Event hire companies film guests with a camera that sweeps past them at speed. They need a photo booth built round a six-axis robot arm on a lit, tapered pedestal. A crew of two rolls it in, plugs it in and has it running within the hour. Guests in evening dress stand close by, so nothing on the arm may catch clothing. One attendant must be able to stop the arm, and to free a trapped guest even with the mains off. Venues don't allow fixing to the floor. The arm also travels alone and is bolted to customers' own robot stands.

The maker is a machine builder with machining, sheet metal, welding and assembly. It buys mouldings, castings of all kinds, forgings, extrusions, printed parts, coatings, electronics and drive components from outside.

| Target | Value |
|---|---|
| Volume | 300 a year |
| Works cost | 9,000 euros at most |
| Camera load | 5 kg |
| Reach, base axis to last wrist axis | 800 mm at least |
| Camera height | 1.0 to 1.7 m |
| Camera speed, all feet staying down | 1.5 m/s at least |
| Repeatability, for overlaid takes | 0.1 mm |
| Floor space | 1.05 x 1.05 m at most |
| Floor unevenness under the feet | 5 mm |
| Mass | 100 kg at most |
| Supply | 230 V, 300 W in use |
| Arm at rest after a stop | within 1 s |
| Touchable surfaces, 30 C room | 60 C at most |
| Arm, against dust and spilt drinks | IP54 |
| Camera mount | ISO 9409-1-50-4-M6 |
| Arm's foot | four M8 and two 8 mm dowels on a 132 mm circle |

The designer's answer:

## What the camera asks of each axis

I set the links at 425 and 395 mm, with 102 mm more to the last wrist axis: 922 mm of reach. The links weigh about 10.1, 2.7, 1.6, 1.6 and 0.4 kg from the shoulder outward. With the arm level and the wrist in its worst pose, the shoulder carries 9.81 × (10.1×0.21 + 2.7×0.68 + 1.6×0.82 + 1.6×0.89 + 0.4×0.92 + 5×0.963) = 117 N m.

Each axis may turn at 180 deg/s and accelerate at 360 deg/s².

| Axis | Needed, N m | Rated / peak, N m |
|---|---|---|
| Base | about 70, accelerating | 120 / 200 |
| Shoulder | 117 holding, about 189 moving | 120 / 200 |
| Elbow | 49 holding | 120 / 200 |
| Wrist 1 | 11, load centre 50 mm off the flange | 14 / 28 |
| Wrist 2 | 8, same load | 14 / 28 |
| Flange | 2.5, load 50 mm off its axis | 14 / 28 |

Two joint sizes cover all six axes. The elbow could be smaller, but a third size would need its own castings, boards and jigs. The cost aim decides against it.

## Choices that settle the layout

| Question | Chosen | Rejected, and why |
|---|---|---|
| Gear | strain wave, 100:1 | planetary: 1 arcminute of backlash is 0.28 mm at 963 mm |
| Stand | cabinet on four outriggers | casters under the cabinet's corners, see below |
| Cables | through hollow shafts | outside the arm: loops catch clothing |
| Joint housings | sand castings | billet: a 5.4 kg block for each large one. Die casting: the hollow is wider than its openings, so a steel core can't come out |

The upper arm stands 141 mm beside the base axis, and the elbow brings the forearm back into the base axis's plane. The forearm can fold back beside the upper arm, to 160 degrees, with 141 − 47.5 − 40 = 53.5 mm between the tubes.

## Standing without floor bolts

The casters stand 397 mm from the centre lines. With camera the machine weighs at least 87 kg, so 87 × 9.81 × 0.397 = 339 N m hold it down. I estimate 227 N m of tipping with one axis moving, and 313 with the main axes and wrist together.

Casters 260 mm out, under the cabinet, would give only 222 N m. Ballast to match the outriggers there would bring the total to 87 × 0.397/0.26 = 133 kg, over the limit. Outriggers it is. The controller also holds elbow and tool to 2 m/s and 6 m/s², and the tipping moment of moves and stops to 216 N m.

Without that last limit, 313 N m toward a corner would lift the opposite foot, and the worst foot would carry 313/0.562 = about 560 N. At the corner screws, 194 mm inboard, the 8 mm outrigger would then see about 152 MPa, under S235's yield of 235, without counting the tie bars.

The mounting face is 902 mm up, which puts the shoulder at 1,054 mm, within the camera's height range. The cabinet narrows from 600 mm to a 152 mm neck, just wider than the 149 mm foot. In 2 mm sheet the neck sees about 6 MPa at the moment that would tip the stand.

## Fitting 120 N m into a 116 mm joint

At 100:1 and 75% efficiency, 120 N m needs 1.6 N m from the motor. A frameless motor of 85 × 23 mm with a 60 mm bore has 65 cm³ inside its gap, so it works at 25 kN m/m³, reasonable without forced cooling. Peak current of 25 A at 0.11 N m/A gives 2.75 N m, or 206 at the joint. The controller stops at 200, under the gear's 204.

To save length, the gear ring's screws are sunk flush, the winding reaches into a trough round the front bearing, and the brake sits 3 mm into its plate.

A crossed roller bearing carries the link's tilting moment. The spring-applied brake holds 2.2 × 100 = 220 N m. Encoders on rotor and output are both absolute. The output's 19 bits resolve 0.012 mm at 963 mm.

Motor, brake and board give off about 23 W. A bored land in the housing lies 0.1 mm round the motor case, with thermal paste, and leads the heat to the skin.

## Arm tubes that must not slip

The upper arm is 88 mm tube with a 4 mm wall. An estimated 167 N m gives 8 MPa, so its end joints matter more than the tube. Sixteen M4 screws pull each end on to a spigot, and friction carries the moment. At the loosest fit it holds an estimated 153 N m, 14 short, so four 5 mm dowels also pin each end. Alone they would carry 167/(2 × 0.041) = about 2,040 N on the worst one, or 104 MPa in shear. Their holes are drilled and reamed with tube and spigots put together, so these stay a set. Driven inward, the dowels free the tube again. A 4 mm radius eases the spigot's flange. The forearm is welded to the cast elbow and screwed to a sleeve at the wrist.

## Materials and processes at 300 a year

| Pieces | Material | Process, and what it asks |
|---|---|---|
| Joint housings, elbow | aluminium A356 | sand cast round cores, then machined; 4 to 5 mm walls, 3 mm inside radii |
| Arm tubes | aluminium 6061-T6 | drawn tube, bored at the ends; the upper arm's is also turned down between its end bands |
| Foot, spigots, wrist sleeve, collars, tool end, caps | aluminium 6061-T6 | turned, holes milled or drilled |
| Gear seats, motor cases, brake plates | aluminium 6061-T6 | turned, drilled, fluted |
| Output flanges, rotor shafts | steel C45 | turned; the flange's nose is ground |
| Cable tubes | stainless steel 304 | ground to one diameter |
| Panels, door, tray, light channels, small plates | mild steel S235, 2 mm | laser cut, folded where needed |
| Floor, gussets, outriggers, tips, tie bars, top plate | mild steel S235, 6 to 12 mm | laser cut, drilled or tapped |
| Light ring | acrylic | turned from tube |
| Boards | FR4 | reflow soldered |

Motors, gears, bearings, brakes, encoders, control box, battery, casters, lock and lights are bought.

## Power, cables and stopping

One harness runs from the control box through every hollow shaft, clamped on both sides of each length that twists. Motors and brakes have separate 48 V rails, so a falling arm can't feed its own brakes open. From full speed an axis stops in 180/360 = 0.5 s. At 0.8 s a relay opens both rails. A buffer battery carries a stop through a mains failure. It also feeds a brake release in the stop handle, which opens one axis at a time. Nothing but that handle keeps the arm off a guest: safety scanners on the pedestal must also start the stop, at a range to be worked out and at some cost. At the usual 1.6 m/s a guest walks 1.6 × 0.8 = 1.3 m before the relay opens, so guests must stand farther than that beyond the arm's reach: is that still close enough for the buyer?

## Building it, and getting back in

Each joint is built, closed and run in on the bench. Slots past gear and motor leave a straight way to the flange screws, so a joint bolts on, and comes off, from its cap's end. Spare harness in each arm tube lets it be plugged before the tube slides home. Sealant then goes round the outer seams of collars and tubes and over the upper arm's dowels, but not between tube and spigot, where friction must hold. The shell is welded and coated, then screwed down over the fitted floor. The control box stays within reach through a locked door.

## Check against the brief

| Target | Verdict |
|---|---|
| 300 a year | not shown: castings, turned parts and cut sheet suit it, but machining and bench hours for 6 × 300 = 1,800 joints are to be worked out |
| Cost | not costed, which must be done against the 9,000 euros before release; two joint sizes, sand castings and folded sheet serve it, but the safety scanners add to it |
| 5 kg | holding met by calculation, at no more than 120/100 = 1.2 of the motor's continuous 1.6 N m, since gear friction helps to hold, with the load's centre up to about 75 mm in front of the flange; full acceleration only with it at the flange face, so a real camera must be moved more gently at full reach |
| Reach | met, 922 mm |
| Camera height | met; at 1.7 m the wrist still reaches 658 mm out |
| Speed, feet down | 2 m/s allowed, but missed until the top speed is known at which sudden braking can't tip the stand, see below. Toward a corner a foot lifts at 87 × 9.81 × 0.562/2 = 240 N m, under the 313 of all axes moving. So the controller holds moves and stops to 216, a tenth below, which slows even one axis, estimated at 227; to be tested with the feet levelled on an uneven floor |
| Repeatability | to be tested |
| Floor space | met, about 935 mm square with wheels turned outward |
| Unevenness | met, casters level by 10 mm |
| Mass | 82 to 90 kg estimated; to be weighed |
| 230 V, 300 W | 230 V met; power to be tested |
| Stop | 0.55 s expected at full braking, longer where the 216 N m limit softens it: the controller allows only speeds from which the arm rests within 0.65 s, before the relay opens at 0.8 s; to be tested |
| Freeing a guest | provided for; to be tested |
| Surface | 30 + 23/1.2 = about 49 C estimated; to be tested |
| IP54 | seals at seams, shafts and caps, and sealant round the arm tubes' outer seams and over the dowels; to be tested |
| Nothing to catch clothing | no cable runs outside the arm; the camera's own lead and the folding elbow are to be tested |
| Mount and foot | met: four M6 and a 6 mm pin hole on 50 mm; four 9 mm holes for M8 and two 8 mm dowels on 132 mm |
| Arm travelling alone | four foot screws and the plug at the control box free it; a control box, buffer battery and stop handle must go with it |
| Crew of two, within the hour | not shown; to be timed from the venue's door to the first take |

Weak spots:
- The shoulder motor needs about 2.70 of its 2.75 N m at full acceleration, 2% to spare on estimated masses. That torque must be measured, cold and warm, and the acceleration lowered if the motor falls short.
- Only the controller's 216 N m limit keeps the feet down with all axes moving: without it, 8% would be left against tipping. Brakes that close at full speed, after a drive failure, would rock the stand. Top speed must fall until that can't tip it; how far is to be worked out, against the 1.5 m/s asked.
- At the loosest fit the upper arm's screws hold an estimated 153 N m against 167. The dowels make up for it by calculation, and the payload test must include that fit.
- There are no hard stops on the arm, and paths must be taught clear of the pedestal. Base, shoulder and elbow must get such stops; base and shoulder, which now turn 350 degrees, must turn less to make room for them. Still to be worked out are the stops' place, since the flange screws' heads sweep the room inside each seam, and a buffer that spares the gear.
- Across its feet the stand is 895 mm wide, too wide for most single doors. Will the buyer's venues have wider ones?

## Not yet safe beside guests

Scanners, hard stops and the top speed that sudden braking allows are still to be worked out, and the model that follows has none of them. They hold up its release.

design.py (build123d, millimetres) builds the pieces and their assembly, and ends with product, the parts list, where each made piece names the folder of its shop programs. Its other words: bodies: what moves as one, the first standing still; joins: how the copies of a body hold; joints: a tree, each at 0 in the pose drawn; stops: copies that meet at the end of a range; couples: gears, screws, belts and cables; cables: drawn only; order: each copy with the way it comes from, and how far; show: about six seconds of the product at work; yearly: how many are made in a year; spec: the ratings, loads, sizes and flows of such a product; drives: what moves each axis; tools: tool points with their payload; unit: two parts of one bought reducer or screw. Part 1 of 4:

FILE: design.py
"""Camera robot for events: a six-axis 5 kg arm on a tapered, lit pedestal with four levelling casters."""
import math
from collections import namedtuple
from types import SimpleNamespace

from build123d import *


# ---------------------------------------------------------------- standard parts and fits
Ring = namedtuple("Ring", "circle count start screw")  # a bolt circle: diameter, holes, first angle, metric size
Ball = namedtuple("Ball", "name bore d w")  # a ball bearing
PITCH = {2: 0.4, 2.5: 0.45, 3: 0.5, 4: 0.7, 5: 0.8, 6: 1, 8: 1.25}
CLEAR = {2.5: 2.9, 3: 3.4, 4: 4.5, 5: 5.5, 6: 6.6, 8: 9}
COUNTERBORE = {2.5: 5, 3: 6, 4: 7.5}
HEAD = {2.5: (4.5, 2), 3: (5.5, 2.5), 4: (7, 3), 5: (8.5, 4), 6: (10, 5), 8: (13, 6)}  # ISO 4762: head, key
SUNK_HEAD = 2.24  # ISO 10642: head over thread diameter
PLAY, GLUE, TIGHT = 0.05, 0.06, 0.03  # off a pilot, off a bonded seat, on a pressed seat
SEAT, SLIDE, DOWEL_FIT = 0.01, 0.02, 0.02  # a ring pressed (k5), the play of a register or of a ring that slides, and a pressed dowel, tube or hub
NOSE_PLAY = 0.01  # off the ground nose that centres output bearing and flexspline
LEAD = 0.5  # lead-in chamfer
SEAM = 0.5  # running gap between two links
CAST_R = 3  # inside corners of the castings
CAP_LAND, CAP_SQUEEZE = 0.75, 0.25  # outside the O-ring's groove under each cap, and the part of its cord that is squeezed
SEAM_CORD, SEAM_GAP, SEAM_SEAT = 1.5, 1.3, 2.5  # the X-ring behind each seam: its cord, and the width and top of its room
WAY_PLAY = 0.25  # round a flange screw's head, on its way down from the cap's end
PASTE = 0.1  # thermal paste between motor case and housing
HEAD_W, HEAD_H, AIR_GAP, SHIM = 5, 0.9, 0.4, 0.3  # an encoder's read head, its gap, and the middle one of the shims that set it
DISH, TUBE_PROUD = 0.7, 0.7  # the floor of the rotor's encoder ring; the cable tube's end over the tracks
LIP, WAVE_GAP, WAVE_SQUEEZE = 1.5, 1, 0.45  # the motor bearings' shoulders, and the wave washer that preloads them
BOARD_T = 1.6
SCREW_ROOM, STACK_ROOM = 0.5, 0.5  # over a screw's head, over a stator's laminations
BOSS_WALL, LEDGE, ROTOR_ROOM = 3, 0.7, 2.5  # round a motor bearing, under the stator's rim, and between a bearing's boss and the rotor's rim
SQUEEZE = 0.4  # off a harness's diameter, where it is clamped

# ---------------------------------------------------------------- the arm's axes
UPPER_ARM, FOREARM, FLANGE_OUT = 425, 395, 100
POSE = {"base": -2.5, "shoulder": 6, "elbow": -84, "wrist 1": -117, "wrist 2": 85, "flange": 0}
LIMITS = {"base": (-175, 175), "shoulder": (-265, 85), "elbow": (-160, 160), "wrist 1": (-265, 85), "wrist 2": (-175, 175), "flange": (-175, 175)}
RATIO, SPEED, PAYLOAD = 100, 180, 5


def stacked(**sizes):
    """A joint's sizes, and the levels that follow from them: z runs from the seam at the output to the cap, x along the branch."""
    s = SimpleNamespace(**sizes)
    s.length = s.out + s.back
    s.top = s.length - s.cap_t
    s.cap_thread = s.lengths["cap"] - s.cap_t + 1
    s.roller_z = s.web_z + s.seal_w + 2
    s.relief_z = s.land + s.mount.screw + 1
    s.shelf_z = s.roller_z + s.register_h
    s.cup_z = s.roller_z + s.roller_w
    s.spline_z = s.cup_z + s.seat_h
    s.case_z = s.spline_z + s.spline_w
    s.shaft_z = s.spline_z - 2
    s.cam_z = s.shaft_z - 1.5 - s.tube_seal_w
    s.front_z = s.case_z + LIP
    s.trough = s.floor - s.spline_sink
    s.stack_z = s.case_z + s.trough + 0.5 + s.turns
    s.rotor_z = s.front_z + s.ball.w + 3
    s.plate_z = s.stack_z + s.stack + s.turns + 1
    s.deck_z = s.plate_z + s.plate_t
    s.brake_z = s.deck_z - s.brake_sink
    s.bearing_boss = s.ball.d + 2 * BOSS_WALL
    s.rear_z = s.brake_z - LIP - WAVE_GAP - s.ball.w
    s.hub_z = s.rear_z + s.ball.w
    s.ring_z = s.brake_z + s.brake_h + 0.5
    s.board_z = s.deck_z + SHIM + s.pillar_h
    s.track_z = s.board_z - HEAD_H - AIR_GAP
    s.tube_z = s.roller_z - 2
    s.tube_l = s.track_z + TUBE_PROUD - s.tube_z
    s.bend = 3.2 * s.harness
    s.lead_r = (s.board_d + s.rim_d) / 4
    s.lead_bend = 1.55 * s.motor_lead
    s.lead_hole = s.motor_lead + 2
    s.land_d = s.case_d + 2 * PASTE
    s.land_z = s.land_from, s.land_from + s.land_h
    s.way_in, s.way_out = [(s.mount.circle + side * HEAD[s.mount.screw][0]) / 2 + side * WAY_PLAY for side in (-1, 1)]
    s.groove_w, s.groove_deep = s.cord + 0.5, (1 - CAP_SQUEEZE) * s.cord
    s.groove_d = s.d - 2 * CAP_LAND - s.groove_w
    return s


# Axes 1 to 3, with a size 25 gear
LARGE = stacked(
    name="Large", d=116, out=74, back=63, branch=67, blend=6, taper=1, cap_t=3, cap=Ring(105, 4, 45, 3),
    wall=4, register_h=5, rim_d=99, rim_h=10, spigot_h=5, cord=1.5, land_from=72, land_h=20,  # housing inside
    way_start=22.5, way_slack=6, way_w=8, flute_d=12, pin_angle=0,  # the flange screws' ways, and the seat's pin between two of them
    pilot_d=86, pilot_h=3, mount=Ring(99, 8, 22.5, 4), mount_t=10, dowel=4,  # the face that one link gives the next
    flange_d=107, land=4, hub_d=50, root_r=2, web_z=5, web_d=90, seal_d=72, seal_w=7,  # output flange and lip seal
    roller_bore=24, roller_pitch=68, roller_d=90, roller_w=15, race=Ring(81, 12, 15, 4), seat_h=24, seat_land=7,  # output bearing
    cup_d=62, boss_d=48, boss_t=5, cup=Ring(36, 8, 22.5, 6), spline_d=85, spline_w=10, spline_pilot=66, spline=Ring(75, 12, 0, 4), spline_sink=4,  # gear
    case_d=97, floor=7, stator_d=85, stator_bore=60, stack=23, slots=24, poles=20, turns=3.5, plate_t=5, plate=Ring(91, 4, 45, 3), motor_angles=(0, 90, 180, 275),  # motor
    ball=Ball("6805", 25, 37, 7), tube_d=17, tube_seal_d=26, tube_seal_w=5, wave_t=0.35, end_d=24, flat=1, shaft_bore=18.5, rotor_seat=30,  # shafts
    brake_d=64, brake_h=12, brake_pilot=40, brake=Ring(54, 3, 30, 3), brake_angle=90, brake_sink=3,  # brake
    inner_track=(27, 40), outer_track=(42, 56), jack=Ring(21.5, 3, 0, 2.5), head_angles=(60, 70),  # encoders
    pillar=Ring(76, 3, 60, 3), pillar_h=15, board_d=88, board_flat=38, board_hole=13, harness=5, rise=12, motor_lead=4, plug=(12, 7), plug_x=28, link_x=36.8,  # electrics
    lengths=dict(mount=12, race=30, cup=30, spline=16, plate=10, motor=55, brake=16, board=6, cap=8, dowel=10, pin=20),  # screws
    rated=120, peak=200)
# Axes 4 to 6, with a size 14 gear
SMALL = stacked(
    name="Small", d=80, out=54, back=48, branch=48, blend=5, taper=0.6, cap_t=2.5, cap=Ring(71, 4, 45, 2.5),
    wall=4, register_h=4, rim_d=66, rim_h=8, spigot_h=4.5, cord=1, land_from=51.5, land_h=16,  # housing inside
    way_start=0, way_slack=5, way_w=6, flute_d=10, pin_angle=30,  # the flange screws' ways, and the seat's pin between two of them
    pilot_d=54, pilot_h=2.5, mount=Ring(65, 6, 30, 3), mount_t=7, dowel=3,  # the face that one link gives the next
    flange_d=72, land=3, hub_d=28, root_r=0, web_z=4, web_d=56, seal_d=38, seal_w=5,  # output flange and lip seal
    roller_bore=14, roller_pitch=36, roller_d=55, roller_w=10, race=Ring(48, 6, 30, 3), seat_h=17.5, seat_land=4,  # output bearing
    cup_d=35.6, boss_d=27, boss_t=3, cup=Ring(20.5, 8, 22.5, 3), spline_d=50, spline_w=6, spline_pilot=38, spline=Ring(44, 6, 0, 3), spline_sink=0,  # gear
    case_d=64, floor=6, stator_d=54, stator_bore=33, stack=10, slots=18, poles=16, turns=3.5, plate_t=4, plate=Ring(59, 4, 45, 2.5), motor_angles=(20, 100, 200, 285),  # motor
    ball=Ball("6802", 15, 24, 5), tube_d=10, tube_seal_d=19, tube_seal_w=5, wave_t=0.25, end_d=14, flat=0.5, shaft_bore=11, rotor_seat=18,  # shafts
    brake_d=40, brake_h=10, brake_pilot=26, brake=Ring(33, 3, 30, 2.5), brake_angle=150, brake_sink=0,  # brake
    inner_track=(17.5, 28.5), outer_track=(30, 41), jack=Ring(13.5, 3, 0, 2), head_angles=(124, 124),  # encoders
    pillar=Ring(47, 3, 60, 2.5), pillar_h=15, board_d=59, board_flat=24, board_hole=9, harness=3.6, rise=7.5, motor_lead=2.5, plug=(9, 5), plug_x=15.5, link_x=31,  # electrics
    lengths=dict(mount=10, race=20, cup=20, spline=12, plate=8, motor=40, brake=14, board=5, cap=8, dowel=8, pin=14),  # screws
    rated=14, peak=28)
DOWEL_ANGLE, MOTOR_ANGLE = 180, 270  # where the dowel and the motor's lead stand round a joint
SHAFT_ANGLE, ELBOW_ANGLE = 90, 125  # where the harness leaves the hollow shaft; at the elbow it goes to the fused socket
REGISTER, CAP_FLOOR = 3, 2  # a centring lip, the cap's middle
SEAT_PIN, SEAT_NOTCH, SEAT_NOTCH_H = 3, 4, 5  # the pin that clocks the gear seat, and its notch
DISC_T, DISC_FLOAT, DISC_UNDER, RING_HUB = 2, 0.1, 5, 3  # the brake's disc, its play each way, its depth in the brake; the hub of the rotor's encoder ring
CLAMP_L, LEAD_SOCKET_H, LEAD_PLUG_H, BRAKE_PLUG = 3.5, 3, 3.5, (6, 4)  # on the drive boards
TOOL_HEADER_X, TOOL_HEADER_H, TOOL_PLUG_H, TOOL_LOOP = 8.4, 5, 7, 19.5  # behind the tool board, and the radius of its lead's spare loop
LINK_EARS, LINK_INSET, LINK_LUG_T, LINK_SOCKET_H, LINK_PLUG_H = 14, 7, 2, 10, 12  # the sockets in the tubes' ends
LINK_SCREW, LINK_SCREW_L, LINK_THREAD, SPARE_TURNS = 2.5, 6, 5, 2  # their screws, and the harness's spare coil in each tube

# ---------------------------------------------------------------- links
FOOT_D, FOOT_H, FOOT_RIM, FOOT_CONE, FOOT_BLEND, FOOT_SEAT = 149, 78, 9, 64, 5, 20
FOOT_BOLTS = Ring(132, 4, 0, 8)  # the arm's standard foot: four 9 mm holes and two 8 mm dowels on a 132 mm circle
FOOT_DOWELS, FOOT_DOWEL_DEEP = Ring(132, 2, 135, 8), 9
FOOT_BORE, FOOT_TOP = 104, 12
GLAND_SCREWS = Ring(95, 4, 45, 3)  # hold the plate whose gland grips the arm's lead
POCKET_ROOT, POCKET_ANGLE = 7.5, 52  # the V round each foot bolt
NOTCHES, NOTCH_W, NOTCH_H = Ring(138, 2, 45, 0), 8, 12  # arched notches in the rim, to lever the foot off its dowels
EARTH_ANGLE, EARTH_Z, EARTH_DEEP, EARTH_SINK = 245, 5, 8, 7  # countersunk M4 earthing thread in the rim
COLLAR_H, COLLAR_RIM, COLLAR_TIP = 17, 6, 97
ARM_D, BAND_D, BAND_H = 88, 95, 13
ARM_INSIDE, ARM_BORE, SPIGOT_BORE, SPIGOT_H = 80, 82, 70, 42  # the tube as drawn, its bored ends, the spigots in them
SPIGOT_ROOT_R = 4  # between a spigot's flange and its barrel, under the collar
ARM_SCREWS = Ring(BAND_D, 16, 0, 4)  # draw the tube tight on each spigot, so that friction carries the arm's bending moment
ARM_DOWELS, ARM_DOWEL_L = Ring(BAND_D, 4, 33.75, 5), 12  # midway between those screws; they carry the moment if friction doesn't
ARM_L, ARM_SEAT = UPPER_ARM - 2 * (LARGE.branch + COLLAR_H), SPIGOT_H - COLLAR_H + 2
ELBOW_OUTER, ELBOW_INNER, ELBOW_END = 90, 10, 78
ELBOW_WALL, ELBOW_SPIGOT = 5, 20
FOREARM_INSIDE, FOREARM_BORE, SLEEVE_H, SLEEVE_BORE = 72, 73, 22, 48
FOREARM_SCREWS, FOREARM_SCREW_Z, SLEEVE_DOWEL = Ring(SMALL.d, 6, 0, 4), 13, 4
FOREARM_L, FOREARM_SEAT = FOREARM - SMALL.branch - ELBOW_END, SLEEVE_H + 2
SINK = 0.3  # a countersunk head lies this far under a round face
TOOL_L, LIGHT_Z, LIGHT_H, LIGHT_BORE = FLANGE_OUT - SMALL.out, 19, 5, 75
LIGHT_PLAY = 0.15  # the tool flange seats on the body's neck and leaves the acrylic unloaded
TOOL_SCREWS, TOOL_SINK = Ring(69, 8, 22.5, 2.5), 6
ISO_D, ISO_H, ISO_RECESS, ISO_HOLES, ISO_DEEP, ISO_PIN, ISO_PIN_DEEP = 63, 6, 31.5, Ring(50, 4, 45, 6), 9, 6, 7  # ISO 9409-1-50-4-M6
TOOL_BORE, TOOL_WEB, TOOL_WEB_T, TOOL_ROOM, WINDOW_W, WINDOW_SILL = 58, 40, 4, 7, 10, 1
TOOL_BOARD_D, TOOL_BOARD_SCREWS = 54, Ring(46, 4, 22.5, 2.5)
TOOL_PIN, TOOL_PIN_L, TOOL_PIN_ANGLE = 2.5, 8, 30  # clocks the tool flange on its body
SOCKET_Z, SOCKET_ANGLE, SOCKET_HEAD, SOCKET_SINK = 9, 270, 11, 4  # sunk M8 tool socket
TOOL_CLOCK = 30  # turns the tool body's threads, so that its flange screws stand in their ways when axis 6 is at zero

# ---------------------------------------------------------------- pedestal
BASE, NECK = 600, 152
CASTER_H, SKIRT_H, SLOPE_H, NECK_H = 90, 30, 730, 52
SHEET, BEND_R, PLATE, THICK = 2, 2, 6, 12
MOUNT_Z = CASTER_H + SKIRT_H + SLOPE_H + NECK_H
LEAN = math.degrees(math.atan((BASE - NECK) / 2 / SLOPE_H))
SLOPE_L = math.hypot((BASE - NECK) / 2, SLOPE_H)
NARROWS = math.sin(math.radians(LEAN))  # a face's half width lost per mm up the slope
SLANT = math.degrees(math.atan(NARROWS))  # of a face's edges, and of the door's
NECK_HOLE = 60
STRIP_W, STRIP_L, STRIP_AT = 20, 405, 356  # places on a face are measured up the slope from the skirt
CHANNEL_DEEP, CHANNEL_WING, CHANNEL_L = 12, 16, 425
CHANNEL_HAT = STRIP_W + 2 * BEND_R + 1, CHANNEL_DEEP, CHANNEL_WING
HANDLE_W, HANDLE_H, HANDLE_AT = 110, 56, 669
HANDLE_CUT, HANDLE_CUT_AT = (102, 45), HANDLE_AT + 2.5
VENT_D, VENT_AT = 25, 662
DOOR_LOW, DOOR_HIGH, DOOR_MARGIN, DOOR_GAP = 47, 307, 35, 1.5
LOCK_AT, LOCK_D, LOCK_FLATS = (-165, 172), 19, 16  # standard cam lock cut-out
HINGE_IN, HINGE_DEEP, HINGE_SPAN = 12, 7, 160
STOP_L, STOP_W, STOPS_AT = 120, 24, [(-100, DOOR_HIGH + 3), (-175, DOOR_LOW - 3)]  # behind the door's two free corners
INLET_AT, INLET_D, MAINS_D, STOP_LEAD_D = (85, 27), 15, 9, 5.5
RIGGER_W, RIGGER_T, TIP_FROM, TIP_CENTRE = 80, 8, 512, 576  # distances along a diagonal, from the middle
RIGGER_FROM, RIGGER_TO, CASTER_AT = 240, 518, 562  # the caster's plate stands 7.5 off the outrigger's end, clear of the 5 mm fillet weld
RIGGER_BOLTS, CORNER_BOLTS, GUSSET = [(260, -22), (260, 22)], [(368, -22), (368, 22)], 110
BAR_W, BAR_AT, BAR_SCREW, BAR_END = 50, 354, (476, 22), 510
CASTER_PLATE, CASTER_HOLES, CASTER_PLATE_T, CASTER_THREAD = 73, 58, 4, 8
WHEEL_D, WHEEL_W, TRAIL, PAD_D, LIFT = 50, 24, 44, 54, 8  # the pad is screwed down, and lifts the wheel
CASTER_TURNS = (-40, 45, 50, 45)  # where each wheel trails: rear right, rear left, front left, front right
TRAY_L, TRAY_W, TRAY_H, TRAY_WING = 380, 290, 16, 22
CLINCH_HOLE = 5.4  # for an M4 self-clinching nut
TRAY_HAT = TRAY_W - 2 * SHEET, TRAY_H - SHEET, TRAY_WING
TRAY_BOLTS = [(x, y * (TRAY_W / 2 + 11)) for x in (-100, 100) for y in (-1, 1)]
GLAND_AT, GLAND_D = (-240, -150), 12
Unit = namedtuple("Unit", "at size holes")  # a boxed unit on the tray: its middle, its case, the screws in its ears
CONTROL = Unit((75, 0), (180, 245, 90), [(x, y) for x in (-98, 98) for y in (-90, 90)])
SUPPLY = Unit((-100, 95), (111, 60, 36), [(-63, 0), (63, 0)])
DIMMER = Unit((-100, 30), (85, 45, 22), [(-50, 0), (50, 0)])
RECEIVER = Unit((-100, -35), (90, 55, 25), [(-53, 0), (53, 0)])
TERMINALS = Unit((-90, -105), (60, 40, 30), [(-38, 0), (38, 0)])
CORD_CLAMP = Unit((-177, -110), (14, 14, 11), [(0, -12), (0, 12)])
BATTERY = Unit((0, 215), (130, 70, 70), [(x, y) for x in (-73, 73) for y in (-20, 20)])  # on the floor, behind the tray
UNITS = (CONTROL, SUPPLY, DIMMER, RECEIVER, TERMINALS, CORD_CLAMP)
EARTH_AT, STUDS_AT = (-215, -70), [(20, 24), (160, 95)]  # earth points: on the floor, and behind shell and door
COIL_AT, COIL_R, COIL_TURNS = (-989, -68), 150, 3.25  # the spare length of the stop's 4 m lead
ARM_PLUG_AT, ARM_PLUG_D, ARM_PLUG_L = (0, 60), 23, 50  # M23 socket on the control box
UP = (Align.CENTER, Align.CENTER, Align.MIN)
DOWN = (Align.CENTER, Align.CENTER, Align.MAX)


# ================================================================ sketches and features that many pieces share
def half_section(*corners):
    """The sketch of a turned piece, from corners (r, z), or (r, z, c) with a chamfer of c."""
    with BuildSketch(Plane.XZ) as sketch:
        Polygon(*[corner[:2] for corner in corners], align=None)
        for r, z, *size in corners:
            if size:
                chamfer(sketch.vertices().sort_by_distance((r, z, 0))[0], size[0])
    return sketch.sketch


def annulus(bore, d, z0, z1):
    return half_section((bore / 2, z0), (d / 2, z0), (d / 2, z1), (bore / 2, z1))


def polar(r, angle):
    return r * math.cos(math.radians(angle)), r * math.sin(math.radians(angle))


def angles(ring):
    return [ring.start + 360 * k / ring.count for k in range(ring.count)]


def spots(ring):
    return [polar(ring.circle / 2, a) for a in angles(ring)]


def round_about(ring, z=0):
    """The places of a bolt circle at a height."""
    return [Pos(x, y, z) for x, y in spots(ring)]


def radial(ring, z, r=None):
    """Places round a cylinder, each with its z pointing outward."""
    return [Rot(0, 0, a) * Pos(r or ring.circle / 2, 0, z) * Rot(0, 90, 0) for a in angles(ring)]


def drilled(places, d, depth):
    """Holes that go down each place's z."""
    with Locations(*places):
        Cylinder(d / 2, depth, align=DOWN, mode=Mode.SUBTRACT)


def tapped(places, size, depth):
    """Blind threads, with the tap drill's run-out under them."""
    drilled(places, size, depth)
    drilled(places, size - PITCH[size], depth + 1.6 * PITCH[size])


def sunk(places, size, depth):
    """Countersunk clearance holes; the cone runs on above the face."""
    drilled(places, CLEAR[size], depth)
    rim = SUNK_HEAD * size / 2
    with Locations(*[place * Pos(0, 0, 1) for place in places]):
        Cone(size / 2, rim + 1, rim + 1 - size / 2, align=DOWN, mode=Mode.SUBTRACT)


def dowel_spot(s):
    return polar(s.mount.circle / 2, DOWEL_ANGLE)


def mount_holes(s, face, depth):
    """Threads and dowel hole of the face that takes a joint's output flange."""
    drilled([face * p for p in round_about(s.mount)], s.mount.screw, depth)
    drilled([face * Pos(*dowel_spot(s))], s.dowel - DOWEL_FIT, depth)


def branch_face(s):
    """The end of a housing's branch: z points out of it, x toward the housing's output."""
    return Pos(s.branch, 0, s.out) * Rot(0, 90, 0)


def flatted(s, z0, z1):
    """A D bore for the rotor shaft's end."""
    with BuildSketch(Plane.XY.offset(z0)) as bore:
        Circle(s.end_d / 2)
        with Locations((s.end_d - s.flat, 0)):
            Rectangle(s.end_d, s.end_d, mode=Mode.SUBTRACT)
    extrude(bore.sketch, z1 - z0, mode=Mode.SUBTRACT)


# ================================================================ made pieces of a joint, in two sizes
def housing_skin(s, low, high, reach):
    """The T: a barrel and a slightly flared branch, blended."""
    with BuildPart() as skin:
        with Locations((0, 0, s.out)):
            Cylinder(s.d / 2, 3 * s.d, rotation=(0, 0, 180))
        with Locations(Plane.YZ.shift_origin((0, 0, s.out))):
            Cone(s.d / 2 - s.taper, s.d / 2 + s.taper * (reach / s.branch - 1), reach, align=UP, rotation=(0, 0, 90))
        fillet(skin.edges().filter_by(GeomType.BSPLINE), s.blend)
        split(bisect_by=Plane.XY.offset(low), keep=Keep.TOP)
        split(bisect_by=Plane.XY.offset(high), keep=Keep.BOTTOM)
    return skin.part


def housing_bore(s):
    """What is machined in the barrel: the seam ring's seat, mouth, web with the seal's seat, register of the output bearing, the motor's land, rim."""
    mouth, seam, register = s.flange_d / 2 + 0.5, s.flange_d / 2 + SEAM_GAP, (s.roller_d + SLIDE) / 2
    return half_section(
        (0, 0), (seam + 0.3, 0), (seam + 0.3, SEAM), (seam, SEAM + 0.3), (seam, SEAM_SEAT), (mouth, SEAM_SEAT), (mouth, s.relief_z), (s.web_d / 2, s.relief_z),
        (s.web_d / 2, s.web_z), (s.seal_d / 2 - 2, s.web_z), (s.seal_d / 2 - 2, s.web_z + 1), (s.seal_d / 2, s.web_z + 1), (s.seal_d / 2, s.roller_z, LEAD),
        (register, s.roller_z), (register, s.shelf_z, LEAD), (s.land_d / 2, s.shelf_z), (s.land_d / 2, s.land_z[1] - LEAD), (s.land_d / 2 + LEAD, s.land_z[1]),
        (s.land_d / 2 + LEAD, s.land_z[1] + CAST_R), (s.rim_d / 2, s.top - s.rim_h - CAST_R), (s.rim_d / 2, s.top - LEAD), (s.rim_d / 2 + LEAD, s.top), (0, s.top))


def housing_room(s, stock=0):
    """The hollow that the core leaves in barrel and branch. Its waist is the land through which the stator's heat goes to the skin."""
    r, land, (low, high), rim = s.d / 2 - s.wall, s.land_d / 2 - 0.5 - stock, s.land_z, s.top - s.rim_h
    with BuildSketch(Plane.XZ) as barrel:
        Polygon((0, s.shelf_z), (r, s.shelf_z), (r, low), (land, low), (land, high), (r, high), (r, rim), (0, rim), align=None)
        fillet(barrel.vertices().group_by(Axis.X)[-1], CAST_R)
    with BuildPart() as room:
        with Locations(Plane.YZ.shift_origin((0, 0, s.out))):
            Cylinder(r - s.taper, s.branch - s.mount_t, align=UP)
        fillet(room.faces().sort_by(Axis.X)[-1].edges(), CAST_R)
        revolve(barrel.sketch, Axis.Z)
    return room.part


def way_angles(s):
    return angles(s.mount._replace(start=s.way_start))


def screw_ways(s, r, width, z0, z1):
    """Arc slots, one over each flange screw: down these the screws and their driver pass the closed gear and motor."""
    with BuildSketch(Plane.XY.offset(z0)) as ways:
        with Locations(*[Rot(0, 0, angle - s.way_slack) for angle in way_angles(s)]):
            SlotArc(Edge.make_circle(r, start_angle=0, end_angle=2 * s.way_slack), width)
    extrude(ways.sketch, z1 - z0, dir=(0, 0, 1), mode=Mode.SUBTRACT)


def flutes(s, z0, z1):
    """The ways' inner side, down the outside of gear seat, motor case and brake plate."""
    screw_ways(s, s.way_in + s.flute_d / 2, s.flute_d, z0, z1)


def pin_spot(s):
    """Of the pin that clocks the gear seat, and with it motor and board."""
    return polar(s.case_d / 2, s.pin_angle)


def motor_spots(s):
    """Of the long screws outside the stator that hold the motor on the gear seat; they are spaced unevenly, so that plate, case and seat go together one way only."""
    return [polar(s.plate.circle / 2, angle) for angle in s.motor_angles]


def motor_places(s, z):
    return [Pos(x, y, z) for x, y in motor_spots(s)]


def housing(s):
    with BuildPart() as part:
        add(housing_skin(s, SEAM, s.top, s.branch))
        add(housing_room(s), mode=Mode.SUBTRACT)
        revolve(housing_bore(s), Axis.Z, mode=Mode.SUBTRACT)
        drilled([branch_face(s)], s.pilot_d, s.mount_t)
        with Locations(branch_face(s)):
            Cone(s.pilot_d / 2, s.pilot_d / 2 + LEAD, LEAD, align=DOWN, mode=Mode.SUBTRACT)
        mount_holes(s, branch_face(s), s.mount_t + CAST_R)
        drilled(round_about(s.race, s.roller_z), s.race.screw, s.roller_z)
        drilled([Pos(*pin_spot(s), s.shelf_z + CAST_R)], SEAT_PIN - DOWEL_FIT, s.shelf_z + CAST_R - s.relief_z)
        tapped(round_about(s.cap, s.top), s.cap.screw, s.cap_thread)
        screw_ways(s, s.way_in + s.way_w / 2, s.way_w, s.relief_z, s.shelf_z + CAST_R)
        screw_ways(s, s.way_out - s.flute_d / 2, s.flute_d, s.land_z[0] - CAST_R, s.top)
    return part.part


def cap_section(s):
    """As turned; the O-ring's groove is milled in its face, outside screws and ways."""
    spigot, floor = (s.rim_d - 2 * PLAY) / 2, s.cap_t - CAP_FLOOR
    return half_section((0, floor), (spigot - 3, floor), (spigot - 3, -s.spigot_h), (spigot, -s.spigot_h, LEAD), (spigot, 0), (s.d / 2, 0), (s.d / 2, s.cap_t, 0.6), (0, s.cap_t))


def cap(s):
    with BuildPart() as part:
        revolve(cap_section(s), Axis.Z)
        revolve(annulus(s.groove_d - s.groove_w, s.groove_d + s.groove_w, 0, s.groove_deep), Axis.Z, mode=Mode.SUBTRACT)
        sunk(round_about(s.cap, s.cap_t), s.cap.screw, s.cap_t)
    return part.part


def flange_section(s):
    """The link's tilting moment passes from the disc into the hub: on the large joints a radius eases that corner, under the lip seal."""
    pilot, nose, way = (s.pilot_d - PLAY) / 2, (s.roller_bore - NOSE_PLAY) / 2, s.tube_d / 2 - 1
    tip, root = s.cup_z + s.boss_t - 0.5, (s.hub_d / 2, s.land)
    with BuildSketch() as section:
        add(Plane.XZ.to_local_coords(half_section(
            (way, 0, 1), (way + 3, 0), (way + 3, -s.pilot_h, 0.3), (pilot, -s.pilot_h, LEAD), (pilot, 0), (s.flange_d / 2, 0, 0.3), (s.flange_d / 2, s.land, 0.3),
            root, (s.hub_d / 2, s.roller_z, 0.8), (nose, s.roller_z), (nose, tip, LEAD), (s.tube_d / 2, tip, 0.3), (s.tube_d / 2, s.tube_z), (way, s.tube_z))))
        if s.root_r:
            fillet(section.vertices().sort_by_distance(root)[0], s.root_r)
    return Plane.XZ * section.sketch


def cup_thread(s):
    return s.lengths["cup"] - s.boss_t - s.roller_w + 1.5 * PITCH[s.cup.screw]


def output_flange(s):
    with BuildPart() as part:
        revolve(flange_section(s), Axis.Z)
        drilled(round_about(s.mount, s.land), CLEAR[s.mount.screw], s.land)
        drilled([Pos(*dowel_spot(s), s.land)], s.dowel + PLAY, s.land)
        tapped(round_about(s.cup, s.roller_z), s.cup.screw, cup_thread(s))
    return part.part


def cable_tube_section(s):
    """Ground to one diameter: pressed into the flange, it runs in the cam's seal and carries the output encoder's ring on its end."""
    bore, r = s.tube_d / 2 - 1, (s.tube_d + DOWEL_FIT) / 2
    return half_section((bore, 0), (r, 0, 0.3), (r, s.tube_l, 0.3), (bore, s.tube_l, 0.3))


def cable_tube(s):
    with BuildPart() as part:
        revolve(cable_tube_section(s), Axis.Z)
    return part.part


def seat_section(s):
    pilot, register, relief, r = (s.spline_pilot + SLIDE) / 2, (s.roller_d + SLIDE) / 2, s.roller_pitch / 2 + 1.5, s.case_d / 2
    return half_section((pilot, 1), (relief, 1), (relief, 0), (register, 0), (register, -REGISTER, LEAD), (r, -REGISTER), (r, s.seat_h, 0.3), (pilot, s.seat_h, LEAD))


def spline_thread(s):
    return s.lengths["spline"] - (s.spline_w - s.spline_sink) + 1.5


def motor_thread(s):
    return s.lengths["motor"] - (s.deck_z - s.spline_z) + 1


def gear_seat(s):
    """Clamps the output bearing's outer ring and carries the gear's rigid ring and the motor."""
    with BuildPart() as part:
        revolve(seat_section(s), Axis.Z)
        drilled(round_about(s.race, s.seat_h), CLEAR[s.race.screw], s.seat_h)
        drilled(round_about(s.race, s.seat_h), COUNTERBORE[s.race.screw], s.seat_h - s.seat_land)
        tapped(round_about(s.spline, s.seat_h), s.spline.screw, spline_thread(s))
        tapped(motor_places(s, s.seat_h), s.plate.screw, motor_thread(s))
        drilled([Pos(*pin_spot(s), SEAT_NOTCH_H - REGISTER)], SEAT_NOTCH, SEAT_NOTCH_H)
        flutes(s, -REGISTER, s.seat_h)
    return part.part


def outer_race(ball):
    """A shoulder of this bore touches a ball bearing's outer ring only."""
    return ball.d - 0.3 * (ball.d - ball.bore)


def case_section(s):
    """As turned. Its skirt is centred on the gear's rigid ring and stands on the gear seat."""
    ledge, top, seat, skirt = s.stack_z - s.case_z, s.plate_z - s.case_z, (s.ball.d + SLIDE) / 2, (s.spline_d + SLIDE) / 2
    step = [(s.stator_d / 2 - LEDGE, z) for z in (ledge, s.floor) if ledge > s.floor]
    return half_section(
        (outer_race(s.ball) / 2, 0), (skirt, 0), (skirt, -s.spline_w, LEAD), (s.case_d / 2, -s.spline_w, 0.3), (s.case_d / 2, top, 0.3),
        (s.stator_d / 2, top, 0.3), (s.stator_d / 2, ledge), *step, (seat, s.floor, LEAD), (seat, LIP), (outer_race(s.ball) / 2, LIP))


def plate_thread(s):
    return s.lengths["plate"] - s.plate_t + 1


def head_room(s):
    """Bore, diameter and depth of the groove over the rigid ring and its screws."""
    return s.cup_d - 1, s.spline_d - 0.1, s.spline.screw - s.spline_sink + SCREW_ROOM


def trough_room(s):
    """Bore and diameter of the trough round the front bearing. Where the rigid ring's screws are sunk, winding and rotor reach down into it."""
    return s.bearing_boss, s.stator_d - 2 * LEDGE


def motor_case(s):
    top, (bore, d, deep) = s.plate_z - s.case_z, head_room(s)
    with BuildPart() as part:
        revolve(case_section(s), Axis.Z)
        revolve(annulus(bore, d, 0, deep), Axis.Z, mode=Mode.SUBTRACT)
        if s.spline_sink:
            revolve(annulus(*trough_room(s), s.trough, s.floor), Axis.Z, mode=Mode.SUBTRACT)
        drilled(motor_places(s, top), CLEAR[s.plate.screw], top + s.spline_w)
        tapped(round_about(s.plate, top), s.plate.screw, plate_thread(s))
        flutes(s, -s.spline_w, top)
    return part.part


def shaft_levels(s):
    """From the cam's end: front journal, its shoulder, the rotor's collar, rear shoulder, end of the rear journal, length."""
    return [z - s.shaft_z for z in (s.case_z - 0.5, s.front_z + s.ball.w, s.rotor_z, s.rear_z, s.hub_z - 0.3, s.ring_z + DISH)]


def shaft_section(s):
    a, b, c, d, e, length = shaft_levels(s)
    end, journal, seat, collar = s.end_d / 2, (s.ball.bore + SEAT) / 2, (s.rotor_seat - GLUE) / 2, s.rotor_seat / 2 + 1.5
    return half_section(
        (s.shaft_bore / 2, 0), (end + TIGHT / 2, 0, 0.3), (end + TIGHT / 2, a), (journal, a + 1), (journal, b), (seat, b), (seat, c - 1.5), (collar, c - 1.5),
        (collar, c), (seat, c), (seat, d, 0.3), (journal, d), (journal, e - 0.5), (end + DOWEL_FIT / 2, e), (end + DOWEL_FIT / 2, length, 0.3), (s.shaft_bore / 2, length))


def rotor_shaft(s):
    """Hollow, with a flat for the cam at one end and for the brake's hub at the other."""
    front, *_, rear, length = shaft_levels(s)
    with BuildPart() as part:
        revolve(shaft_section(s), Axis.Z)
        for z0, z1 in ((0, front - 0.5), (rear + 1, length)):
            with Locations((s.end_d / 2 - s.flat, 0, z0)):
                Box(s.end_d, s.end_d, z1 - z0, align=(Align.MIN, Align.CENTER, Align.MIN), mode=Mode.SUBTRACT)
    return part.part


def plate_low(s):
    return s.stack_z + s.stack + STACK_ROOM - s.plate_z


def plate_section(s):
    """As turned; the room for winding and rotor is milled. A sunk brake is centred in its pocket, the other on a spigot."""
    spigot, low, seat = (s.stator_d - PLAY) / 2, plate_low(s), (s.ball.d + SLIDE) / 2
    floor, boss, hole = s.brake_z - s.plate_z, s.rear_z + 1 - s.plate_z, s.ball.bore / 2 + 1.5
    step, pocket, pilot = s.bearing_boss / 2 if boss < low else spigot - 1.5, (s.brake_d + PLAY) / 2, (s.brake_pilot - PLAY) / 2
    centring = [(pocket, s.plate_t, LEAD), (pocket, floor), (hole, floor)] if s.brake_sink else [(pilot, floor), (pilot, floor + 1, 0.3), (hole, floor + 1)]
    return half_section(
        (seat, boss, LEAD), (step, boss), (step, low), (spigot, low, 0.3), (spigot, 0), (s.case_d / 2, 0), (s.case_d / 2, s.plate_t, 0.3),
        *centring, (hole, floor - LIP), (seat, floor - LIP))


def plate_rooms(s):
    """Bore, diameter and roof of each room under the plate. Under a sunk brake the plate keeps its thickness, inside the winding's end turns."""
    d = s.stator_d - PLAY - 3
    return [(s.bearing_boss, d, -s.brake_sink), (s.stator_bore + 1, d, 0)] if s.brake_sink else [(s.bearing_boss, d, 0)]


def lead_spot(s, angle):
    return polar(s.pillar.circle / 2 - 0.5, angle)


def brake_plate(s):
    """Centred in the motor case; carries the floating rear bearing, the brake and the board's pillars."""
    with BuildPart() as part:
        revolve(plate_section(s), Axis.Z)
        for bore, d, roof in plate_rooms(s):
            revolve(annulus(bore, d, plate_low(s), roof), Axis.Z, mode=Mode.SUBTRACT)
        drilled(round_about(s.plate, s.plate_t) + motor_places(s, s.plate_t), CLEAR[s.plate.screw], s.plate_t)
        drilled(round_about(s.brake, s.plate_t - s.brake_sink) + round_about(s.pillar, s.plate_t), s.brake.screw, s.plate_t)
        drilled([Pos(*lead_spot(s, MOTOR_ANGLE), s.plate_t)], s.lead_hole, s.plate_t)
        flutes(s, 0, s.plate_t)
    return part.part


def harness_pins(s):
    """(x, y, drill): the motors' 48 V and ground at the ends; the control rail and the CAN pair between them."""
    drill = s.plug[0] / 5 - 0.4
    end = (s.plug[0] - drill) / 2 - 0.6
    return [(end, 0, drill), (-end, 0, drill), *[(0, y, 0.7) for y in (-1.7, 0, 1.7)]]


def clamp_pins(s):
    return [(0, side * s.harness / 2, 0.9) for side in (-1, 1)]


def motor_pins(s):
    """The three phases, and the winding's thermistor on two small pins between them."""
    pitch = s.plug[0] / 3
    return [*[(k * pitch, 0, pitch / 2) for k in (1, 0, -1)], *[(side * pitch / 2, 0.55 * pitch, 0.6) for side in (1, -1)]]


BRAKE_PINS = [(side * 1.25, 0, 0.9) for side in (-1, 1)]


def pin_holes(places, pins):
    for x, y, drill in pins:
        with Locations(*[Pos((place * Pos(x, y)).position.X, (place * Pos(x, y)).position.Y) for place in places]):
            Hole(drill / 2)


def drive_board(s):
    with BuildPart() as part:
        with BuildSketch():
            Circle(s.board_d / 2)
            Circle(s.board_hole / 2, mode=Mode.SUBTRACT)
            with Locations((s.board_flat + s.board_d / 2, 0)):
                Rectangle(s.board_d, s.board_d, mode=Mode.SUBTRACT)  # the harness passes this flat
        extrude(amount=BOARD_T)
        drilled(round_about(s.pillar, BOARD_T), s.pillar.screw + 0.2, BOARD_T)
        pin_holes([branch_socket(s)], harness_pins(s))
        for line in lines(s):
            pin_holes([shaft_socket(s, line)], harness_pins(line))
            pin_holes([shaft_clamp(s, line)], clamp_pins(line))
        pin_holes([motor_socket(s)], motor_pins(s))
        pin_holes([brake_socket(s)], BRAKE_PINS)
    return part.part


def make_large_housing(): return housing(LARGE)
def make_small_housing(): return housing(SMALL)
def make_large_cap(): return cap(LARGE)
def make_small_cap(): return cap(SMALL)
def make_large_output_flange(): return output_flange(LARGE)
def make_small_output_flange(): return output_flange(SMALL)
def make_large_cable_tube(): return cable_tube(LARGE)
def make_small_cable_tube(): return cable_tube(SMALL)
def make_large_gear_seat(): return gear_seat(LARGE)
def make_small_gear_seat(): return gear_seat(SMALL)
def make_large_motor_case(): return motor_case(LARGE)
def make_small_motor_case(): return motor_case(SMALL)
def make_large_rotor_shaft(): return rotor_shaft(LARGE)
def make_small_rotor_shaft(): return rotor_shaft(SMALL)
def make_large_brake_plate(): return brake_plate(LARGE)
def make_small_brake_plate(): return brake_plate(SMALL)
def make_large_drive_board(): return drive_board(LARGE)
def make_small_drive_board(): return drive_board(SMALL)


# ================================================================ made pieces of the links
def foot_section():
    r, bore = LARGE.d / 2, LARGE.pilot_d / 2
    cone = (FOOT_D / 2, FOOT_RIM), (r, FOOT_CONE)
    with BuildSketch() as section:
        add(Plane.XZ.to_local_coords(half_section((FOOT_BORE / 2, 0, LEAD), (FOOT_D / 2, 0, LEAD), *cone, (r, FOOT_H, LEAD), (bore, FOOT_H, LEAD),
                                                  (bore, FOOT_H - FOOT_TOP), (FOOT_BORE / 2, FOOT_H - FOOT_TOP))))
        fillet([section.vertices().sort_by_distance(corner)[0] for corner in cone], FOOT_BLEND)
    return Plane.XZ * section.sketch


def foot_pocket():
    """The V round the bolt that stands on +x."""
    apex = FOOT_BOLTS.circle / 2 - POCKET_ROOT / math.sin(math.radians(POCKET_ANGLE))
    x, y = polar(FOOT_D / 4, POCKET_ANGLE)
    with BuildSketch() as pocket:
        Polygon((apex, 0), (apex + x, -y), (apex + x, y), align=None)
        fillet(pocket.vertices().sort_by(Axis.X)[0], POCKET_ROOT)
    return pocket.sketch


def earth_place():
    return radial(Ring(FOOT_D, 1, EARTH_ANGLE, 4), EARTH_Z)

def make_foot():
    with BuildPart() as part:
        revolve(foot_section(), Axis.Z)
        for angle in angles(FOOT_BOLTS):
            extrude(Rot(0, 0, angle) * Pos(0, 0, FOOT_SEAT) * foot_pocket(), FOOT_H, mode=Mode.SUBTRACT)
        drilled(round_about(FOOT_BOLTS, FOOT_SEAT), CLEAR[FOOT_BOLTS.screw], FOOT_SEAT)
        drilled([p * Rot(180, 0, 0) for p in round_about(FOOT_DOWELS)], FOOT_DOWELS.screw + PLAY, FOOT_DOWEL_DEEP)
        for angle in angles(NOTCHES):
            with BuildSketch(Plane.XY.rotated((0, 0, angle)) * Pos(NOTCHES.circle / 2, 0, 0) * Rot(90, 90, 0)):
                SlotOverall(2 * NOTCH_H, NOTCH_W, rotation=90)
            extrude(amount=NOTCH_W, mode=Mode.SUBTRACT)
            with Locations(polar(NOTCHES.circle / 2, angle)):
                Cylinder(NOTCH_W / 2, NOTCH_H - NOTCH_W / 2, align=UP, mode=Mode.SUBTRACT)
            with Locations((*polar(NOTCHES.circle / 2, angle), NOTCH_H - NOTCH_W / 2)):
                Sphere(NOTCH_W / 2, rotation=(0, 0, angle), mode=Mode.SUBTRACT)
        tapped(earth_place(), 4, EARTH_DEEP)
        with Locations(*earth_place()):
            Cone(1, EARTH_SINK / 2, EARTH_SINK / 2 - 1, align=DOWN, mode=Mode.SUBTRACT)
        mount_holes(LARGE, Pos(0, 0, FOOT_H), FOOT_TOP)
        drilled(round_about(GLAND_SCREWS, FOOT_H), GLAND_SCREWS.screw, FOOT_TOP)
    return part.part


def make_gland_plate():
    """Shuts the foot from below."""
    with BuildPart() as part:
        with BuildSketch():
            Circle(FOOT_BORE / 2 - 0.5)
            Circle((GLAND_D + 0.3) / 2, mode=Mode.SUBTRACT)
        extrude(amount=SHEET)
        drilled(round_about(GLAND_SCREWS, SHEET), CLEAR[GLAND_SCREWS.screw], SHEET)
    return part.part


def spigot_section():
    """The upper arm's bending moment passes from the barrel into the flange: a radius eases that corner, inside the screws' heads."""
    pilot, r = (LARGE.pilot_d - PLAY) / 2, (ARM_BORE - PLAY) / 2
    root = (r, LARGE.land)
    with BuildSketch() as section:
        add(Plane.XZ.to_local_coords(half_section(
            (SPIGOT_BORE / 2, -LARGE.pilot_h, 1), (pilot, -LARGE.pilot_h, LEAD), (pilot, 0), (LARGE.flange_d / 2, 0), (LARGE.flange_d / 2, LARGE.land, LEAD),
            root, (r, SPIGOT_H, 1), (SPIGOT_BORE / 2, SPIGOT_H, 1))))
        fillet(section.vertices().sort_by_distance(root)[0], SPIGOT_ROOT_R)
    return Plane.XZ * section.sketch


def spigot_screws():
    return radial(ARM_SCREWS, COLLAR_H + BAND_H / 2, ARM_BORE / 2)


def link_spots(s):
    """Of the two screws that hold a harness socket on the end of a spigot or sleeve."""
    return [(s.link_x, side * LINK_EARS / 2) for side in (-1, 1)]


def link_screws(s, z=0):
    return [Pos(x, y, z) for x, y in link_spots(s)]


def make_arm_spigot():
    with BuildPart() as part:
        revolve(spigot_section(), Axis.Z)
        drilled(round_about(LARGE.mount, LARGE.land), CLEAR[LARGE.mount.screw], LARGE.land)
        drilled([Pos(*dowel_spot(LARGE), LARGE.land)], LARGE.dowel + PLAY, LARGE.land)
        drilled(spigot_screws(), ARM_SCREWS.screw, ARM_BORE - SPIGOT_BORE)
        drilled(radial(ARM_DOWELS, COLLAR_H + BAND_H / 2, ARM_BORE / 2), ARM_DOWELS.screw - DOWEL_FIT, ARM_BORE - SPIGOT_BORE)
        tapped(link_screws(LARGE, SPIGOT_H), LINK_SCREW, LINK_THREAD)
    return part.part


def collar_section():
    room, high = LARGE.flange_d / 2 + 0.3, LARGE.land + LARGE.mount.screw + 0.5
    return half_section((room, 0, LEAD), (LARGE.d / 2, 0, LEAD), (LARGE.d / 2, COLLAR_RIM), (COLLAR_TIP / 2, COLLAR_H), (ARM_BORE / 2 + 0.1, COLLAR_H),
                        (ARM_BORE / 2 + 0.1, high, LEAD), (room, high))


def make_collar():
    """Hides the spigot's screws; the tube's end holds it on."""
    with BuildPart() as part:
        revolve(collar_section(), Axis.Z)
    return part.part


def bored_ends(inside, bore, deep, length):
    """A tube's inside, from its far seat to its near one."""
    return (bore / 2, length - deep), (inside / 2, length - deep), (inside / 2, deep), (bore / 2, deep)


def arm_tube_section():
    bore, band, r = ARM_BORE / 2, BAND_D / 2, ARM_D / 2
    return half_section((bore, 0, LEAD), (band, 0), (band, BAND_H), (r, BAND_H + band - r), (r, ARM_L - BAND_H - band + r), (band, ARM_L - BAND_H), (band, ARM_L), (bore, ARM_L, LEAD),
                        *bored_ends(ARM_INSIDE, ARM_BORE, ARM_SEAT, ARM_L))


def arm_tube_screws():
    return [p for z in (BAND_H / 2, ARM_L - BAND_H / 2) for p in radial(ARM_SCREWS, z, BAND_D / 2 - SINK)]


def arm_tube_dowels():
    """The far end's stand as seen from that end, since both spigots are alike."""
    return [end * p for end in (Pos(), Pos(0, 0, ARM_L) * Rot(180, 0, 0)) for p in radial(ARM_DOWELS, BAND_H / 2)]


def make_upper_arm_tube():
    with BuildPart() as part:
        revolve(arm_tube_section(), Axis.Z)
        sunk(arm_tube_screws(), ARM_SCREWS.screw, BAND_D - ARM_BORE)
        drilled([p * Pos(0, 0, 1) for p in arm_tube_dowels()], ARM_DOWELS.screw + SLIDE, BAND_D - ARM_BORE)
    return part.part


def elbow_body(wall, face, end):
    """The bend from the joint's 116 mm face (z = face) to the forearm's 80 mm (x = end), less a wall all round."""
    pivot_x, pivot_z = LARGE.d / 2 + ELBOW_INNER, SMALL.d / 2 + ELBOW_INNER - LARGE.branch
    shift = LARGE.d + ELBOW_INNER - ELBOW_OUTER
    with BuildPart() as bend:
        for angle in range(0, 91, 15):
            c, s = polar(1, angle)
            far = shift * c + math.sqrt(ELBOW_OUTER ** 2 - (shift * s) ** 2) if shift * s < ELBOW_OUTER * c else ELBOW_OUTER / s
            middle = (far + ELBOW_INNER) / 2
            with BuildSketch(Plane((pivot_x - middle * c, 0, pivot_z - middle * s), x_dir=(c, 0, s), z_dir=(s, 0, -c))):
                Circle((far - ELBOW_INNER) / 2 - wall)
        loft()
        with Locations((0, 0, pivot_z)):
            Cylinder(LARGE.d / 2 - wall, face - pivot_z, align=UP)
        with Locations(Plane.YZ.shift_origin((0, 0, -LARGE.branch)).offset(pivot_x)):
            Cylinder(SMALL.d / 2 - wall, end - pivot_x, align=UP, rotation=(0, 0, 90))
    return bend.part


ELBOW_TIP = Pos(ELBOW_END, 0, -LARGE.branch) * Rot(0, 90, 0)  # where the forearm tube begins
ELBOW_THROAT = FOREARM_BORE - 2 * ELBOW_WALL


def elbow_room():
    with BuildPart() as room:
        add(elbow_body(ELBOW_WALL, -LARGE.mount_t, ELBOW_END - ELBOW_WALL))
        flat = room.faces().filter_by(GeomType.PLANE)
        fillet(flat.sort_by(Axis.Z)[-1].edges() + flat.sort_by(Axis.X)[-1].edges(), CAST_R)
    return room.part


def make_elbow():
    spigot = (FOREARM_BORE - 2 * PLAY) / 2
    with BuildPart() as part:
        add(elbow_body(0, 0, ELBOW_END))
        add(elbow_room(), mode=Mode.SUBTRACT)
        with Locations(ELBOW_TIP):
            Cylinder(spigot, ELBOW_SPIGOT, align=UP)
        chamfer(part.faces().sort_by(Axis.X)[-1].edges(), LEAD)
        drilled([ELBOW_TIP * Pos(0, 0, ELBOW_SPIGOT)], ELBOW_THROAT, ELBOW_SPIGOT + ELBOW_WALL)
        drilled([Pos()], LARGE.pilot_d, LARGE.mount_t)
        Cone(LARGE.pilot_d / 2, LARGE.pilot_d / 2 + LEAD, LEAD, align=DOWN, mode=Mode.SUBTRACT)
        mount_holes(LARGE, Pos(), LARGE.mount_t + CAST_R)
    return part.part


def forearm_section():
    return half_section((FOREARM_BORE / 2, 0, LEAD), (SMALL.d / 2, 0), (SMALL.d / 2, FOREARM_L, 0.3), (FOREARM_BORE / 2, FOREARM_L, LEAD),
                        *bored_ends(FOREARM_INSIDE, FOREARM_BORE, FOREARM_SEAT, FOREARM_L))


def forearm_screws():
    return radial(FOREARM_SCREWS, FOREARM_L - FOREARM_SCREW_Z, SMALL.d / 2 - SINK)


def make_forearm_tube():
    with BuildPart() as part:
        revolve(forearm_section(), Axis.Z)
        sunk(forearm_screws(), FOREARM_SCREWS.screw, SMALL.d - FOREARM_BORE)
    return part.part


def sleeve_section():
    pilot, r = (SMALL.pilot_d - PLAY) / 2, (FOREARM_BORE - PLAY) / 2
    return half_section((SLEEVE_BORE / 2, -SMALL.pilot_h, LEAD), (pilot, -SMALL.pilot_h, LEAD), (pilot, 0), (r, 0), (r, SLEEVE_H, LEAD),
                        (SMALL.pilot_d / 2, SLEEVE_H, LEAD), (SMALL.pilot_d / 2, SMALL.land), (SLEEVE_BORE / 2, SMALL.land))


def sleeve_screws():
    return radial(FOREARM_SCREWS, FOREARM_SCREW_Z, FOREARM_BORE / 2)


def make_wrist_sleeve():
    with BuildPart() as part:
        revolve(sleeve_section(), Axis.Z)
        drilled(round_about(SMALL.mount, SLEEVE_H), CLEAR[SMALL.mount.screw], SLEEVE_H)
        drilled(round_about(SMALL.mount, SLEEVE_H), COUNTERBORE[SMALL.mount.screw], SLEEVE_H - SMALL.land)
        drilled([Pos(*dowel_spot(SMALL)) * Rot(180, 0, 0)], SMALL.dowel + PLAY, SLEEVE_DOWEL)
        drilled(sleeve_screws(), FOREARM_SCREWS.screw, (FOREARM_BORE - SLEEVE_BORE) / 2)
        tapped(link_screws(SMALL, SLEEVE_H), LINK_SCREW, LINK_THREAD)
    return part.part


def tool_body_section():
    r, neck, top, web = SMALL.d / 2, LIGHT_BORE / 2 - 0.1, LIGHT_Z + LIGHT_H, LIGHT_Z - TOOL_WEB_T
    return half_section((SMALL.pilot_d / 2, 0, LEAD), (r, 0, 0.3), (r, LIGHT_Z), (neck, LIGHT_Z), (neck, top, 0.3), (TOOL_BORE / 2, top, 0.3), (TOOL_BORE / 2, LIGHT_Z),
                        (TOOL_WEB / 2, LIGHT_Z), (TOOL_WEB / 2, web), (SMALL.pilot_d / 2, web))


WINDOWS = Ring((LIGHT_BORE + TOOL_BORE) / 2, TOOL_SCREWS.count, 0, 0)  # let the board's lamps into the light ring
TOOL_THREAD, BODY_THREAD, BODY_DOWEL, TOOL_PIN_DEEP = 7, 8, 5.5, TOOL_PIN_L / 2 + 0.5  # depths
TOOL_PIN_AT = polar(WINDOWS.circle / 2, TOOL_PIN_ANGLE)
TOOL_BACK = Rot(180, 0, 0) * Rot(0, 0, TOOL_CLOCK)  # the face that takes axis 6's output flange


def socket_place():
    return radial(Ring(SMALL.d, 1, SOCKET_ANGLE, 8), SOCKET_Z)


def make_tool_body():
    with BuildPart() as part:
        revolve(tool_body_section(), Axis.Z)
        with Locations((0, 0, LIGHT_Z + WINDOW_SILL)), PolarLocations(WINDOWS.circle / 2, WINDOWS.count):
            Box(LIGHT_BORE - TOOL_BORE, WINDOW_W, LIGHT_H, align=UP, mode=Mode.SUBTRACT)
        tapped([TOOL_BACK * p for p in round_about(SMALL.mount)], SMALL.mount.screw, BODY_THREAD)
        drilled([TOOL_BACK * Pos(*dowel_spot(SMALL))], SMALL.dowel - DOWEL_FIT, BODY_DOWEL)
        tapped(round_about(TOOL_SCREWS, LIGHT_Z + LIGHT_H), TOOL_SCREWS.screw, TOOL_THREAD)
        drilled([Pos(*TOOL_PIN_AT, LIGHT_Z + LIGHT_H)], TOOL_PIN - DOWEL_FIT, TOOL_PIN_DEEP)
        drilled(round_about(TOOL_BOARD_SCREWS, LIGHT_Z), TOOL_BOARD_SCREWS.screw, TOOL_WEB_T)
        drilled(socket_place(), 8, SMALL.d / 4)
        drilled(socket_place(), SOCKET_HEAD, SOCKET_SINK)
    return part.part


def light_ring_section():
    return annulus(LIGHT_BORE, SMALL.d, 0, LIGHT_H - LIGHT_PLAY)


def make_light_ring():
    with BuildPart() as part:
        revolve(light_ring_section(), Axis.Z)
    return part.part


FLANGE_H, ISO_PIN_AT = TOOL_L - LIGHT_Z - LIGHT_H, (ISO_HOLES.circle / 2, 0)


def tool_flange_section():
    pilot, step = (TOOL_BORE - PLAY) / 2, FLANGE_H - ISO_H
    return half_section((0, TOOL_ROOM), (pilot - 2, TOOL_ROOM), (pilot - 2, -1.5), (pilot, -1.5, 0.3), (pilot, 0), (SMALL.d / 2, 0), (SMALL.d / 2, step, 0.8), (ISO_D / 2, step),
                        (ISO_D / 2, FLANGE_H, LEAD), (ISO_RECESS / 2, FLANGE_H, LEAD), (ISO_RECESS / 2, step), (0, step))


def make_tool_flange():
    step = FLANGE_H - ISO_H
    with BuildPart() as part:
        revolve(tool_flange_section(), Axis.Z)
        tapped(round_about(ISO_HOLES, FLANGE_H), ISO_HOLES.screw, ISO_DEEP)
        drilled([Pos(*ISO_PIN_AT, FLANGE_H)], ISO_PIN, ISO_PIN_DEEP)
        with Locations(*round_about(ISO_HOLES, FLANGE_H), Pos(*ISO_PIN_AT, FLANGE_H)):
            Cone(ISO_PIN / 2, ISO_PIN / 2 + LEAD, LEAD, align=DOWN, mode=Mode.SUBTRACT)
        drilled([Pos(*TOOL_PIN_AT) * Rot(180, 0, 0)], TOOL_PIN + SLIDE, TOOL_PIN_DEEP)
        drilled(round_about(TOOL_SCREWS, step), CLEAR[TOOL_SCREWS.screw], step)
        drilled(round_about(TOOL_SCREWS, step), COUNTERBORE[TOOL_SCREWS.screw], TOOL_SINK)
    return part.part


def make_tool_board():
    with BuildPart() as part:
        Cylinder(TOOL_BOARD_D / 2, BOARD_T, align=UP)
        drilled(round_about(TOOL_BOARD_SCREWS, BOARD_T), TOOL_BOARD_SCREWS.screw + 0.2, BOARD_T)
        Hole(SMALL.board_hole / 2)  # the harness and its plug come through here
        pin_holes([TOOL_INLET, TOOL_HEADER], harness_pins(SMALL))
    return part.part


# ================================================================ made pieces of the pedestal
SLOPE = Pos(0, -BASE / 2, SKIRT_H) * Rot(90 - LEAN, 0, 0)  # on a panel's outside: x across, y up the slope, z outward
WALL_H = SKIRT_H + SLOPE_H + NECK_H


def half_width(up):
    return BASE / 2 - NARROWS * up


def sheet_section(*corners):
    """The section of a bent sheet, from the corners of its two faces; each corner that is bent has its radius third."""
    with BuildSketch() as section:
        Polygon(*[corner[:2] for corner in corners], align=None)
        for x, y, *radius in corners:
            if radius:
                fillet(section.vertices().sort_by_distance((x, y, 0))[0], radius[0])
    return section.sketch


def panel_inset(inside):
    """Panels that stand between the other two are this much narrower on each side: upright, and on the slope."""
    return (SHEET, SHEET / math.cos(math.radians(LEAN))) if inside else (0, 0)


def panel(inside, cut_outs):
    """One face of the pedestal: skirt, slope and neck in one sheet."""
    upright, sloping = panel_inset(inside)
    drop, low, high = SHEET * math.tan(math.radians(LEAN / 2)), SKIRT_H, SKIRT_H + SLOPE_H
    side = sheet_section((-BASE / 2, 0), (SHEET - BASE / 2, 0), (SHEET - BASE / 2, low - drop, BEND_R), (SHEET - NECK / 2, high - drop, BEND_R + SHEET),
                         (SHEET - NECK / 2, WALL_H), (-NECK / 2, WALL_H), (-NECK / 2, high, BEND_R), (-BASE / 2, low, BEND_R + SHEET))
    with BuildPart() as part:
        extrude(Plane.YZ * side, BASE / 2 - upright, both=True)
        with BuildSketch(Plane(SLOPE)):
            Polygon((half_width(-50) - sloping, -50), (BASE, -50), (BASE, SLOPE_L + 100), (NECK / 2 - upright, SLOPE_L + 100),
                    (NECK / 2 - upright, SLOPE_L + (upright - sloping) / NARROWS), align=None)
            mirror(about=Plane.YZ)
        extrude(amount=30, both=True, mode=Mode.SUBTRACT)
        extrude(SLOPE * cut_outs, 2 * SHEET, both=True, mode=Mode.SUBTRACT)
    return part.part


def light_cut_outs(handle):
    with BuildSketch() as cuts:
        with Locations((0, STRIP_AT)):
            RectangleRounded(STRIP_W + 0.6, STRIP_L + 0.6, 1)
        if handle:
            with Locations((0, HANDLE_CUT_AT)):
                RectangleRounded(*HANDLE_CUT, 1)
    return cuts.sketch


def door_outline(gap):
    low, high, margin = DOOR_LOW - gap, DOOR_HIGH + gap, DOOR_MARGIN - gap * math.hypot(1, NARROWS)
    with BuildSketch() as outline:
        Polygon((margin - half_width(low), low), (half_width(low) - margin, low), (half_width(high) - margin, high), (margin - half_width(high), high), align=None)
        fillet(outline.vertices(), 2 + gap)
    return outline.sketch
